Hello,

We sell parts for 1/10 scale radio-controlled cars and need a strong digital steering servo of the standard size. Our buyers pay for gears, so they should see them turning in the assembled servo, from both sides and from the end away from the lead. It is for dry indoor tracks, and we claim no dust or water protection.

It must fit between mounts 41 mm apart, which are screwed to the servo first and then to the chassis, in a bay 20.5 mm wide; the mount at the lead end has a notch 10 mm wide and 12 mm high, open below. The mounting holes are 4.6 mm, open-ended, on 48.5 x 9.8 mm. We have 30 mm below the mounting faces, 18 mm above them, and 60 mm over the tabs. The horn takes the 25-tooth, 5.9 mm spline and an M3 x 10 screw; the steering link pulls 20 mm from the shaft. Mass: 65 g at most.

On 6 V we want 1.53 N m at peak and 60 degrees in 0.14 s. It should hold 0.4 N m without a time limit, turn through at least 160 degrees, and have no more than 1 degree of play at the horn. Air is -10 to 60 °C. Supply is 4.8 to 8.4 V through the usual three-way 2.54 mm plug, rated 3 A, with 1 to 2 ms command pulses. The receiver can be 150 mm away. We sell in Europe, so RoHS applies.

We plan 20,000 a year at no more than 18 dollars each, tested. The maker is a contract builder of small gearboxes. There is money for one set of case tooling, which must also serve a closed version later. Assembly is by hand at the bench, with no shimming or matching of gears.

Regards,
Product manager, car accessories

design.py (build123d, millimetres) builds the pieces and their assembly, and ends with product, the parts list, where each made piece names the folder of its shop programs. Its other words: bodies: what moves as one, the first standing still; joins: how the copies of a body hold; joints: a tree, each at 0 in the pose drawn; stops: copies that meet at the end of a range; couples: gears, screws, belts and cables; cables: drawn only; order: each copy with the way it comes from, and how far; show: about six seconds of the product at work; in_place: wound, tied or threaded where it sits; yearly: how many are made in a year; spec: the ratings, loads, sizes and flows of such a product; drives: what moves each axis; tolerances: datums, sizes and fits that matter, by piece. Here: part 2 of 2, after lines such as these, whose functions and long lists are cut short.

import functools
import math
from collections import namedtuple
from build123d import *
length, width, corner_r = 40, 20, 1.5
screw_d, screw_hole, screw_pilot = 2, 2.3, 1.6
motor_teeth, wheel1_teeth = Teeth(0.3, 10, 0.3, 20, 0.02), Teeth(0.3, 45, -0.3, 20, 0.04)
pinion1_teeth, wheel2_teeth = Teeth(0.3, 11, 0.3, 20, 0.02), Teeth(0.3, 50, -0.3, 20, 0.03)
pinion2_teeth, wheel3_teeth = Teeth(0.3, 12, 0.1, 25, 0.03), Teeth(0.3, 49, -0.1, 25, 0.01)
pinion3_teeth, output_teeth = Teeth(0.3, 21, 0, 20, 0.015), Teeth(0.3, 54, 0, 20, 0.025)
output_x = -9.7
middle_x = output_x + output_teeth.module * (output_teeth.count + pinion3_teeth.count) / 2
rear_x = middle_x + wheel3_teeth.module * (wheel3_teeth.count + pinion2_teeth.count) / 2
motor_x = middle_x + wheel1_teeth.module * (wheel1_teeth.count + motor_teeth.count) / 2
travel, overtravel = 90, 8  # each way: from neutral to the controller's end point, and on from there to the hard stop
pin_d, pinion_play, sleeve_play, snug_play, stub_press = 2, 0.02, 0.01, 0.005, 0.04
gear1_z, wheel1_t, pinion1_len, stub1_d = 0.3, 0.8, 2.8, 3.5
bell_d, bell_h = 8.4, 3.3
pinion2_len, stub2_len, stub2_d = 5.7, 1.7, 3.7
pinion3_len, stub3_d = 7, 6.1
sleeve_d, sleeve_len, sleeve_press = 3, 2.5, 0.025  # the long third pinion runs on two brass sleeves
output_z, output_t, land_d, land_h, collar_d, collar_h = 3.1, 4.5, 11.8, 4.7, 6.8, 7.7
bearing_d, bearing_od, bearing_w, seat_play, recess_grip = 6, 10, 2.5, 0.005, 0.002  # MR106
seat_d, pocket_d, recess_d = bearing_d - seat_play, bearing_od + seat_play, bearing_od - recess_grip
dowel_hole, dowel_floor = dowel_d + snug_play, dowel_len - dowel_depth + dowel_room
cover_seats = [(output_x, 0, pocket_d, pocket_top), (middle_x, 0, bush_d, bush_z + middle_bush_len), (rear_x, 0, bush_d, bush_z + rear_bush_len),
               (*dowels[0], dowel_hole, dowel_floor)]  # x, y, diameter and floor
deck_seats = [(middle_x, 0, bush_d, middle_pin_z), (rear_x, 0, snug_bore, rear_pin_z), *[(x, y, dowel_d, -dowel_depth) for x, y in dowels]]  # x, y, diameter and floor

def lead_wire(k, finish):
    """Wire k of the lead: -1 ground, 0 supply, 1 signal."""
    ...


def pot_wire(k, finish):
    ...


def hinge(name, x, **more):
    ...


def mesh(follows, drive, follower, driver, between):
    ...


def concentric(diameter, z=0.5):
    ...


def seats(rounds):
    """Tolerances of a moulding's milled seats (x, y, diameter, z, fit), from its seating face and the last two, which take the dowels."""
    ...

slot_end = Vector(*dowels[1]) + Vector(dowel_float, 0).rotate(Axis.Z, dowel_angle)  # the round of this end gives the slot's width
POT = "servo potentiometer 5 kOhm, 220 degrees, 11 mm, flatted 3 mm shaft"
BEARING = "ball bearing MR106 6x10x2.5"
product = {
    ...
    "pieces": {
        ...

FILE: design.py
        "Potentiometer shaft": {"bought": POT, "material": "brass", "finish": "brass", "grams": 0.7},
        "Bearing inner ring": {"bought": BEARING, "material": "bearing steel 100Cr6", "finish": "steel", "grams": 0.25},
        "Bearing outer ring": {"bought": BEARING, "material": "bearing steel 100Cr6", "finish": "steel", "grams": 0.3},
        "Middle pin": {"bought": "hardened and ground steel pin 2x13.5, length +-0.05", "material": "bearing steel 100Cr6", "finish": "steel", "grams": 0.33},
        "Rear pin": {"bought": "hardened and ground steel pin 2x8.9, length +-0.05", "material": "bearing steel 100Cr6", "finish": "steel", "grams": 0.22},
        "Stop pin": {"bought": "hardened and ground dowel pin ISO 8734 1.5 m6 x 6", "material": "bearing steel 100Cr6", "finish": "steel", "grams": 0.08},
        "Dowel": {"bought": "ISO2338 1.5x4"},
        "Thrust washer": {"bought": "PTFE thrust washer 2.1x3.5x0.2", "material": "PTFE", "finish": "white plastic", "grams": 0.003},
        "Gap filler": {"bought": "dispensed thermal gap filler, silicone, 2 W/mK, to 200 C", "material": "silicone", "finish": "grey rubber", "grams": 0.06},
        # The machine screws clamp through nylon, which settles, so they come with a locking patch; the others form their own threads.
        "Top screw, thread lock": {"bought": "ISO4762 M2x16", "finish": "blackened steel"},
        "Case screw": {"bought": "thread-forming pan screw 2x30 for plastics, head 3.2", "material": "steel", "finish": "blackened steel", "grams": 0.65,
                       "threads": [{"male": True, "d": screw_d, "pitch": -0.6, "from": [0, 0, -20], "to": [0, 0, -30]}]},
        "Motor screw, thread lock": {"bought": "ISO7045 M1.6x3"},
        "Potentiometer screw": {"bought": "TAPPING 1.7x5"},
        "Plug": {"bought": "servo power and signal plug, 3-way, 2.54 pitch, gold contacts, 30 V DC, 3 A", "material": "PA6", "finish": "black plastic", "grams": 0.6},
    },
    # The gear pins, the dowels and the two bearings are push fits, shut in between deck and cover.
    "bodies": {
        "case": ["Gear deck-1"],
        "output": ["Output gear-1", "Stop pin-1", "Coupler-1", "Potentiometer shaft-1", "Bearing outer ring-1", "Bearing inner ring-2"],
        "gear 3": ["Third wheel-1", "Third pinion-1", "Gear sleeve-1", "Gear sleeve-2"],
        "gear 2": ["Second wheel-1", "Second pinion-1"],
        "gear 1": ["First wheel-1", "First pinion-1"],
        "rotor": ["Motor rotor-1", "Motor pinion-1"],
    },
    "joins": [
        ["Third pinion-1", "Third wheel-1", "press"],
        ["Second pinion-1", "Second wheel-1", "press"],
        ["First pinion-1", "First wheel-1", "press"],
        ["Motor pinion-1", "Motor rotor-1", "press"],  # keyed by the shaft's flat
        ["Stop pin-1", "Output gear-1", "press"],  # lightly, for the thin wall to the bearing; the deck under its end keeps it in
        ["Coupler-1", "Output gear-1", "press"],  # keyed by its flat
        ["Gear sleeve-1", "Third pinion-1", "press"],  # the two sleeves close when pressed in, and are reamed through again in line
        ["Gear sleeve-2", "Third pinion-1", "press"],
        ["Middle bush-1", "Top cover-1", "press"],
        ["Middle bush-2", "Gear deck-1", "press"],
        ["Rear bush-1", "Top cover-1", "press"],
        *[[f"Gap filler-{k}", other, "glue"] for k in (1, 2) for other in ("Motor can-1", "Centre case-1")],  # it cures on both
        ["Motor can-1", "Control board-1", "solder"],  # by its two tabs, with lead-free solder SAC305, like every joint on the board
        ["Foam pad-1", "Potentiometer-1", "glue"],  # the pad is self-adhesive
    ],
    "joints": [
        hinge("output", output_x, range=[-travel, travel]),
        hinge("gear 3", middle_x),
        hinge("gear 2", rear_x),
        hinge("gear 1", middle_x),
        hinge("rotor", motor_x),
    ],
    "stops": [{"joint": "output", "at": side * (travel + overtravel), "between": ["Stop pin-1", "Gear deck-1"]} for side in (-1, 1)],
    # Teeth and pins get a film of NLGI 1 silicone grease with PTFE, for -40 to 150 C; the grease is no piece
    "couples": [
        mesh("gear 3", "output", pinion3_teeth, output_teeth, ["Third pinion-1", "Output gear-1"]),
        mesh("gear 2", "gear 3", pinion2_teeth, wheel3_teeth, ["Second pinion-1", "Third wheel-1"]),
        mesh("gear 1", "gear 2", pinion1_teeth, wheel2_teeth, ["First pinion-1", "Second wheel-1"]),
        mesh("rotor", "gear 1", motor_teeth, wheel1_teeth, ["Motor pinion-1", "First wheel-1"]),
    ],
    # Peak torque and speed are the ratings at 6 V; the lasting torque is estimated as a third of the peak.
    # Through 215 to 1 at 70% the peak takes 10.2 mN m and 3.4 A in the motor, which is 2.3 A from a 6 V supply at stall.
    # With 3 A from a 6 V supply the motor could give 14% more; the controller's limit on the motor's current, trimmed at the
    # final test, holds the torque at the peak on any supply.
    # At the lasting torque the hot winding loses 2 W, through 30 K/W by can, gap filler and case: it reaches 120 C in air of 60 C, of the 155 that it bears.
    "drives": [{"joint": "output", "by": ["Motor can-1", "Motor rotor-1"], "rated": 0.5, "peak": 1.53, "speed": 428, "brake": False}],
    # Supply: 4.8 to 8.4 V (a 6 V receiver or a two-cell lithium pack), limited to 3 A, through the plug and the red and black 22 AWG wires to the board.
    # Logic: 3.3 V, 10 mA, from the board's regulator, for the controller and the potentiometer.
    # Command: pulses of 1 to 2 ms on the white wire, to the controller's timer input.
    # Motor: H-bridge of four MOSFETs, 30 V and 5 A, over a shunt that the controller reads; its two tabs are soldered into the board.
    # Potentiometer: 3.3 V, wiper and ground on three wires, to the controller's analogue input.
    # The controller's firmware, with its end points, current and speed limits and its cut-back under a lasting overload, is not part of these drawings
    # There is no brake and no stop button: taking the supply away releases the drive.
    "cables": [
        lead_wire(-1, "black plastic"), lead_wire(0, "red plastic"), lead_wire(1, "white plastic"),
        pot_wire(-1, "black plastic"), pot_wire(0, "yellow plastic"), pot_wire(1, "red plastic"),
    ],
    "order": [
        {"put": ["Gear deck-1"]},
        {"put": ["Middle bush-2", "Dowel-1", "Dowel-2"], "from": [0, 0, 1], "travel": 8},
        {"group": "motor", "steps": [{"put": ["Motor can-1", "Motor rotor-1"]}, {"put": ["Motor pinion-1"], "from": [0, 0, 1], "travel": 5}]},
        {"put": ["@motor"], "from": [0, 0, -1], "travel": 12},
        {"put": ["Motor screw, thread lock-1", "Motor screw, thread lock-2"], "from": [0, 0, 1], "travel": 12},
        {"put": ["Potentiometer-1", "Potentiometer shaft-1"], "from": [0, 0, -1], "travel": 32},
        {"put": ["Potentiometer screw-1", "Potentiometer screw-2"], "from": [0, 0, -1], "travel": 25},
        {"put": ["Centre case-1"], "from": [0, 0, -1], "travel": 22},
        {"put": ["Gap filler-1", "Gap filler-2"], "in_place": "poured"},
        {"put": ["Insulator-1", "Foam pad-1"], "from": [0, 0, -1], "travel": 15},
        # The board comes with its lead soldered on and the grommet on the lead, and both drop into the case's open end, the grommet into its notch.
        # The motor's tabs and the potentiometer's wires pass through the board, and are soldered from its free side.
        {"group": "board", "steps": [{"put": ["Control board-1"]}, {"put": ["Grommet-1", "Plug-1"], "from": [-1, 0, 0], "travel": 10}]},
        {"put": ["@board"], "from": [0, 0, -1], "travel": 6},
        {"put": ["Bottom cover-1"], "from": [0, 0, -1], "travel": 5},
        {"put": ["Middle pin-1", "Rear pin-1"], "from": [0, 0, 1], "travel": 12},
        {"put": ["Thrust washer-1"], "from": [0, 0, 1], "travel": 14},
        {"group": "gear 1", "steps": [{"put": ["First wheel-1"]}, {"put": ["First pinion-1"], "from": [0, 0, 1], "travel": 3}]},
        {"put": ["@gear 1"], "from": [0, 0, 1], "travel": 14},
        {"group": "gear 2", "steps": [{"put": ["Second wheel-1"]}, {"put": ["Second pinion-1"], "from": [0, 0, 1], "travel": 4}]},
        {"put": ["@gear 2"], "from": [0, 0, 1], "travel": 14},
        {"put": ["Thrust washer-2"], "from": [0, 0, 1], "travel": 12},
        {"group": "output", "steps": [
            {"put": ["Output gear-1"]},
            {"put": ["Coupler-1", "Stop pin-1"], "from": [0, 0, -1], "travel": 8},
            {"put": ["Bearing inner ring-1", "Bearing outer ring-1"], "from": [0, 0, -1], "travel": 6}]},
        # The potentiometer's shaft is first turned to read neutral; the bearing centres the gear before the coupler meets the shaft.
        {"put": ["@output"], "from": [0, 0, 1], "travel": 14},
        {"group": "gear 3", "steps": [
            {"put": ["Third pinion-1"]},
            {"put": ["Gear sleeve-1"], "from": [0, 0, -1], "travel": 4},
            {"put": ["Gear sleeve-2", "Third wheel-1"], "from": [0, 0, 1], "travel": 4}]},
        {"put": ["@gear 3"], "from": [0, 0, 1], "travel": 18},
        {"put": ["Bearing inner ring-2", "Bearing outer ring-2"], "from": [0, 0, 1], "travel": 10},
        {"group": "cover", "steps": [{"put": ["Top cover-1"]}, {"put": ["Middle bush-1", "Rear bush-1"], "from": [0, 0, -1], "travel": 14}]},
        {"put": ["@cover"], "from": [0, 0, 1], "travel": 22},
        {"put": ["Case screw-1", "Case screw-2", "Case screw-3", "Case screw-4"], "from": [0, 0, -1], "travel": 34},
        {"put": ["Top screw, thread lock-1", "Top screw, thread lock-2"], "from": [0, 0, 1], "travel": 26},
    ],
    "show": [
        {"move": {"output": 60}, "seconds": 1.2},
        {"move": {"output": -60}, "seconds": 1.8},
        {"move": {"output": 85}, "seconds": 1.8},
        {"move": {"output": 0}, "seconds": 1.2},
    ],
    "tolerances": {
        # The seats of the deck, and those of the cover, are each cut in one set-up with the places of the two dowels.
        "Gear deck": seats([(output_x, 0, seat_d, output_z + 1, "h7"), *[(x, y, d, floor + 0.5, "H7") for x, y, d, floor in deck_seats]]),
        "Top cover": seats([(x, y, d, floor - 0.5, "H7") for x, y, d, floor in (*cover_seats, (slot_end.X, slot_end.Y, dowel_hole, dowel_floor))]),
        # The lower bearing's ring is 0.004 tight at most, which leaves it its radial play.
        "Output gear": {"features": [{"at": [0, 0, bearing_w / 2], "d": recess_d, "size": [-0.002, 0.004]}, {"at": [seat_d / 2, 0, collar_h + 1.5], "size": "js5"}]},
        "Gear sleeve": {"features": [{"at": [(sleeve_d + sleeve_press) / 2, 0, 1], "size": "h6"}]},
        # Each wheel is hobbed on its broached hole, and each stub is cut in one holding with its bore.
        "First pinion": concentric(stub1_d), "First wheel": concentric(stub1_d - stub_press),
        "Second pinion": concentric(stub2_d), "Second wheel": concentric(stub2_d - stub_press, bell_h + 0.5),
        "Third pinion": concentric(stub3_d), "Third wheel": concentric(stub3_d - stub_press),
    },
    "spec": {
        "size": [None, width, None], "grams": 54.9, "volts": 7.4, "watts": 22, "celsius": [-10, 60],
        "mates": [["Output gear-1", "M3"]],
        "loads": [{"joint": "output", "newton_metres": 1.53}],
    },
}
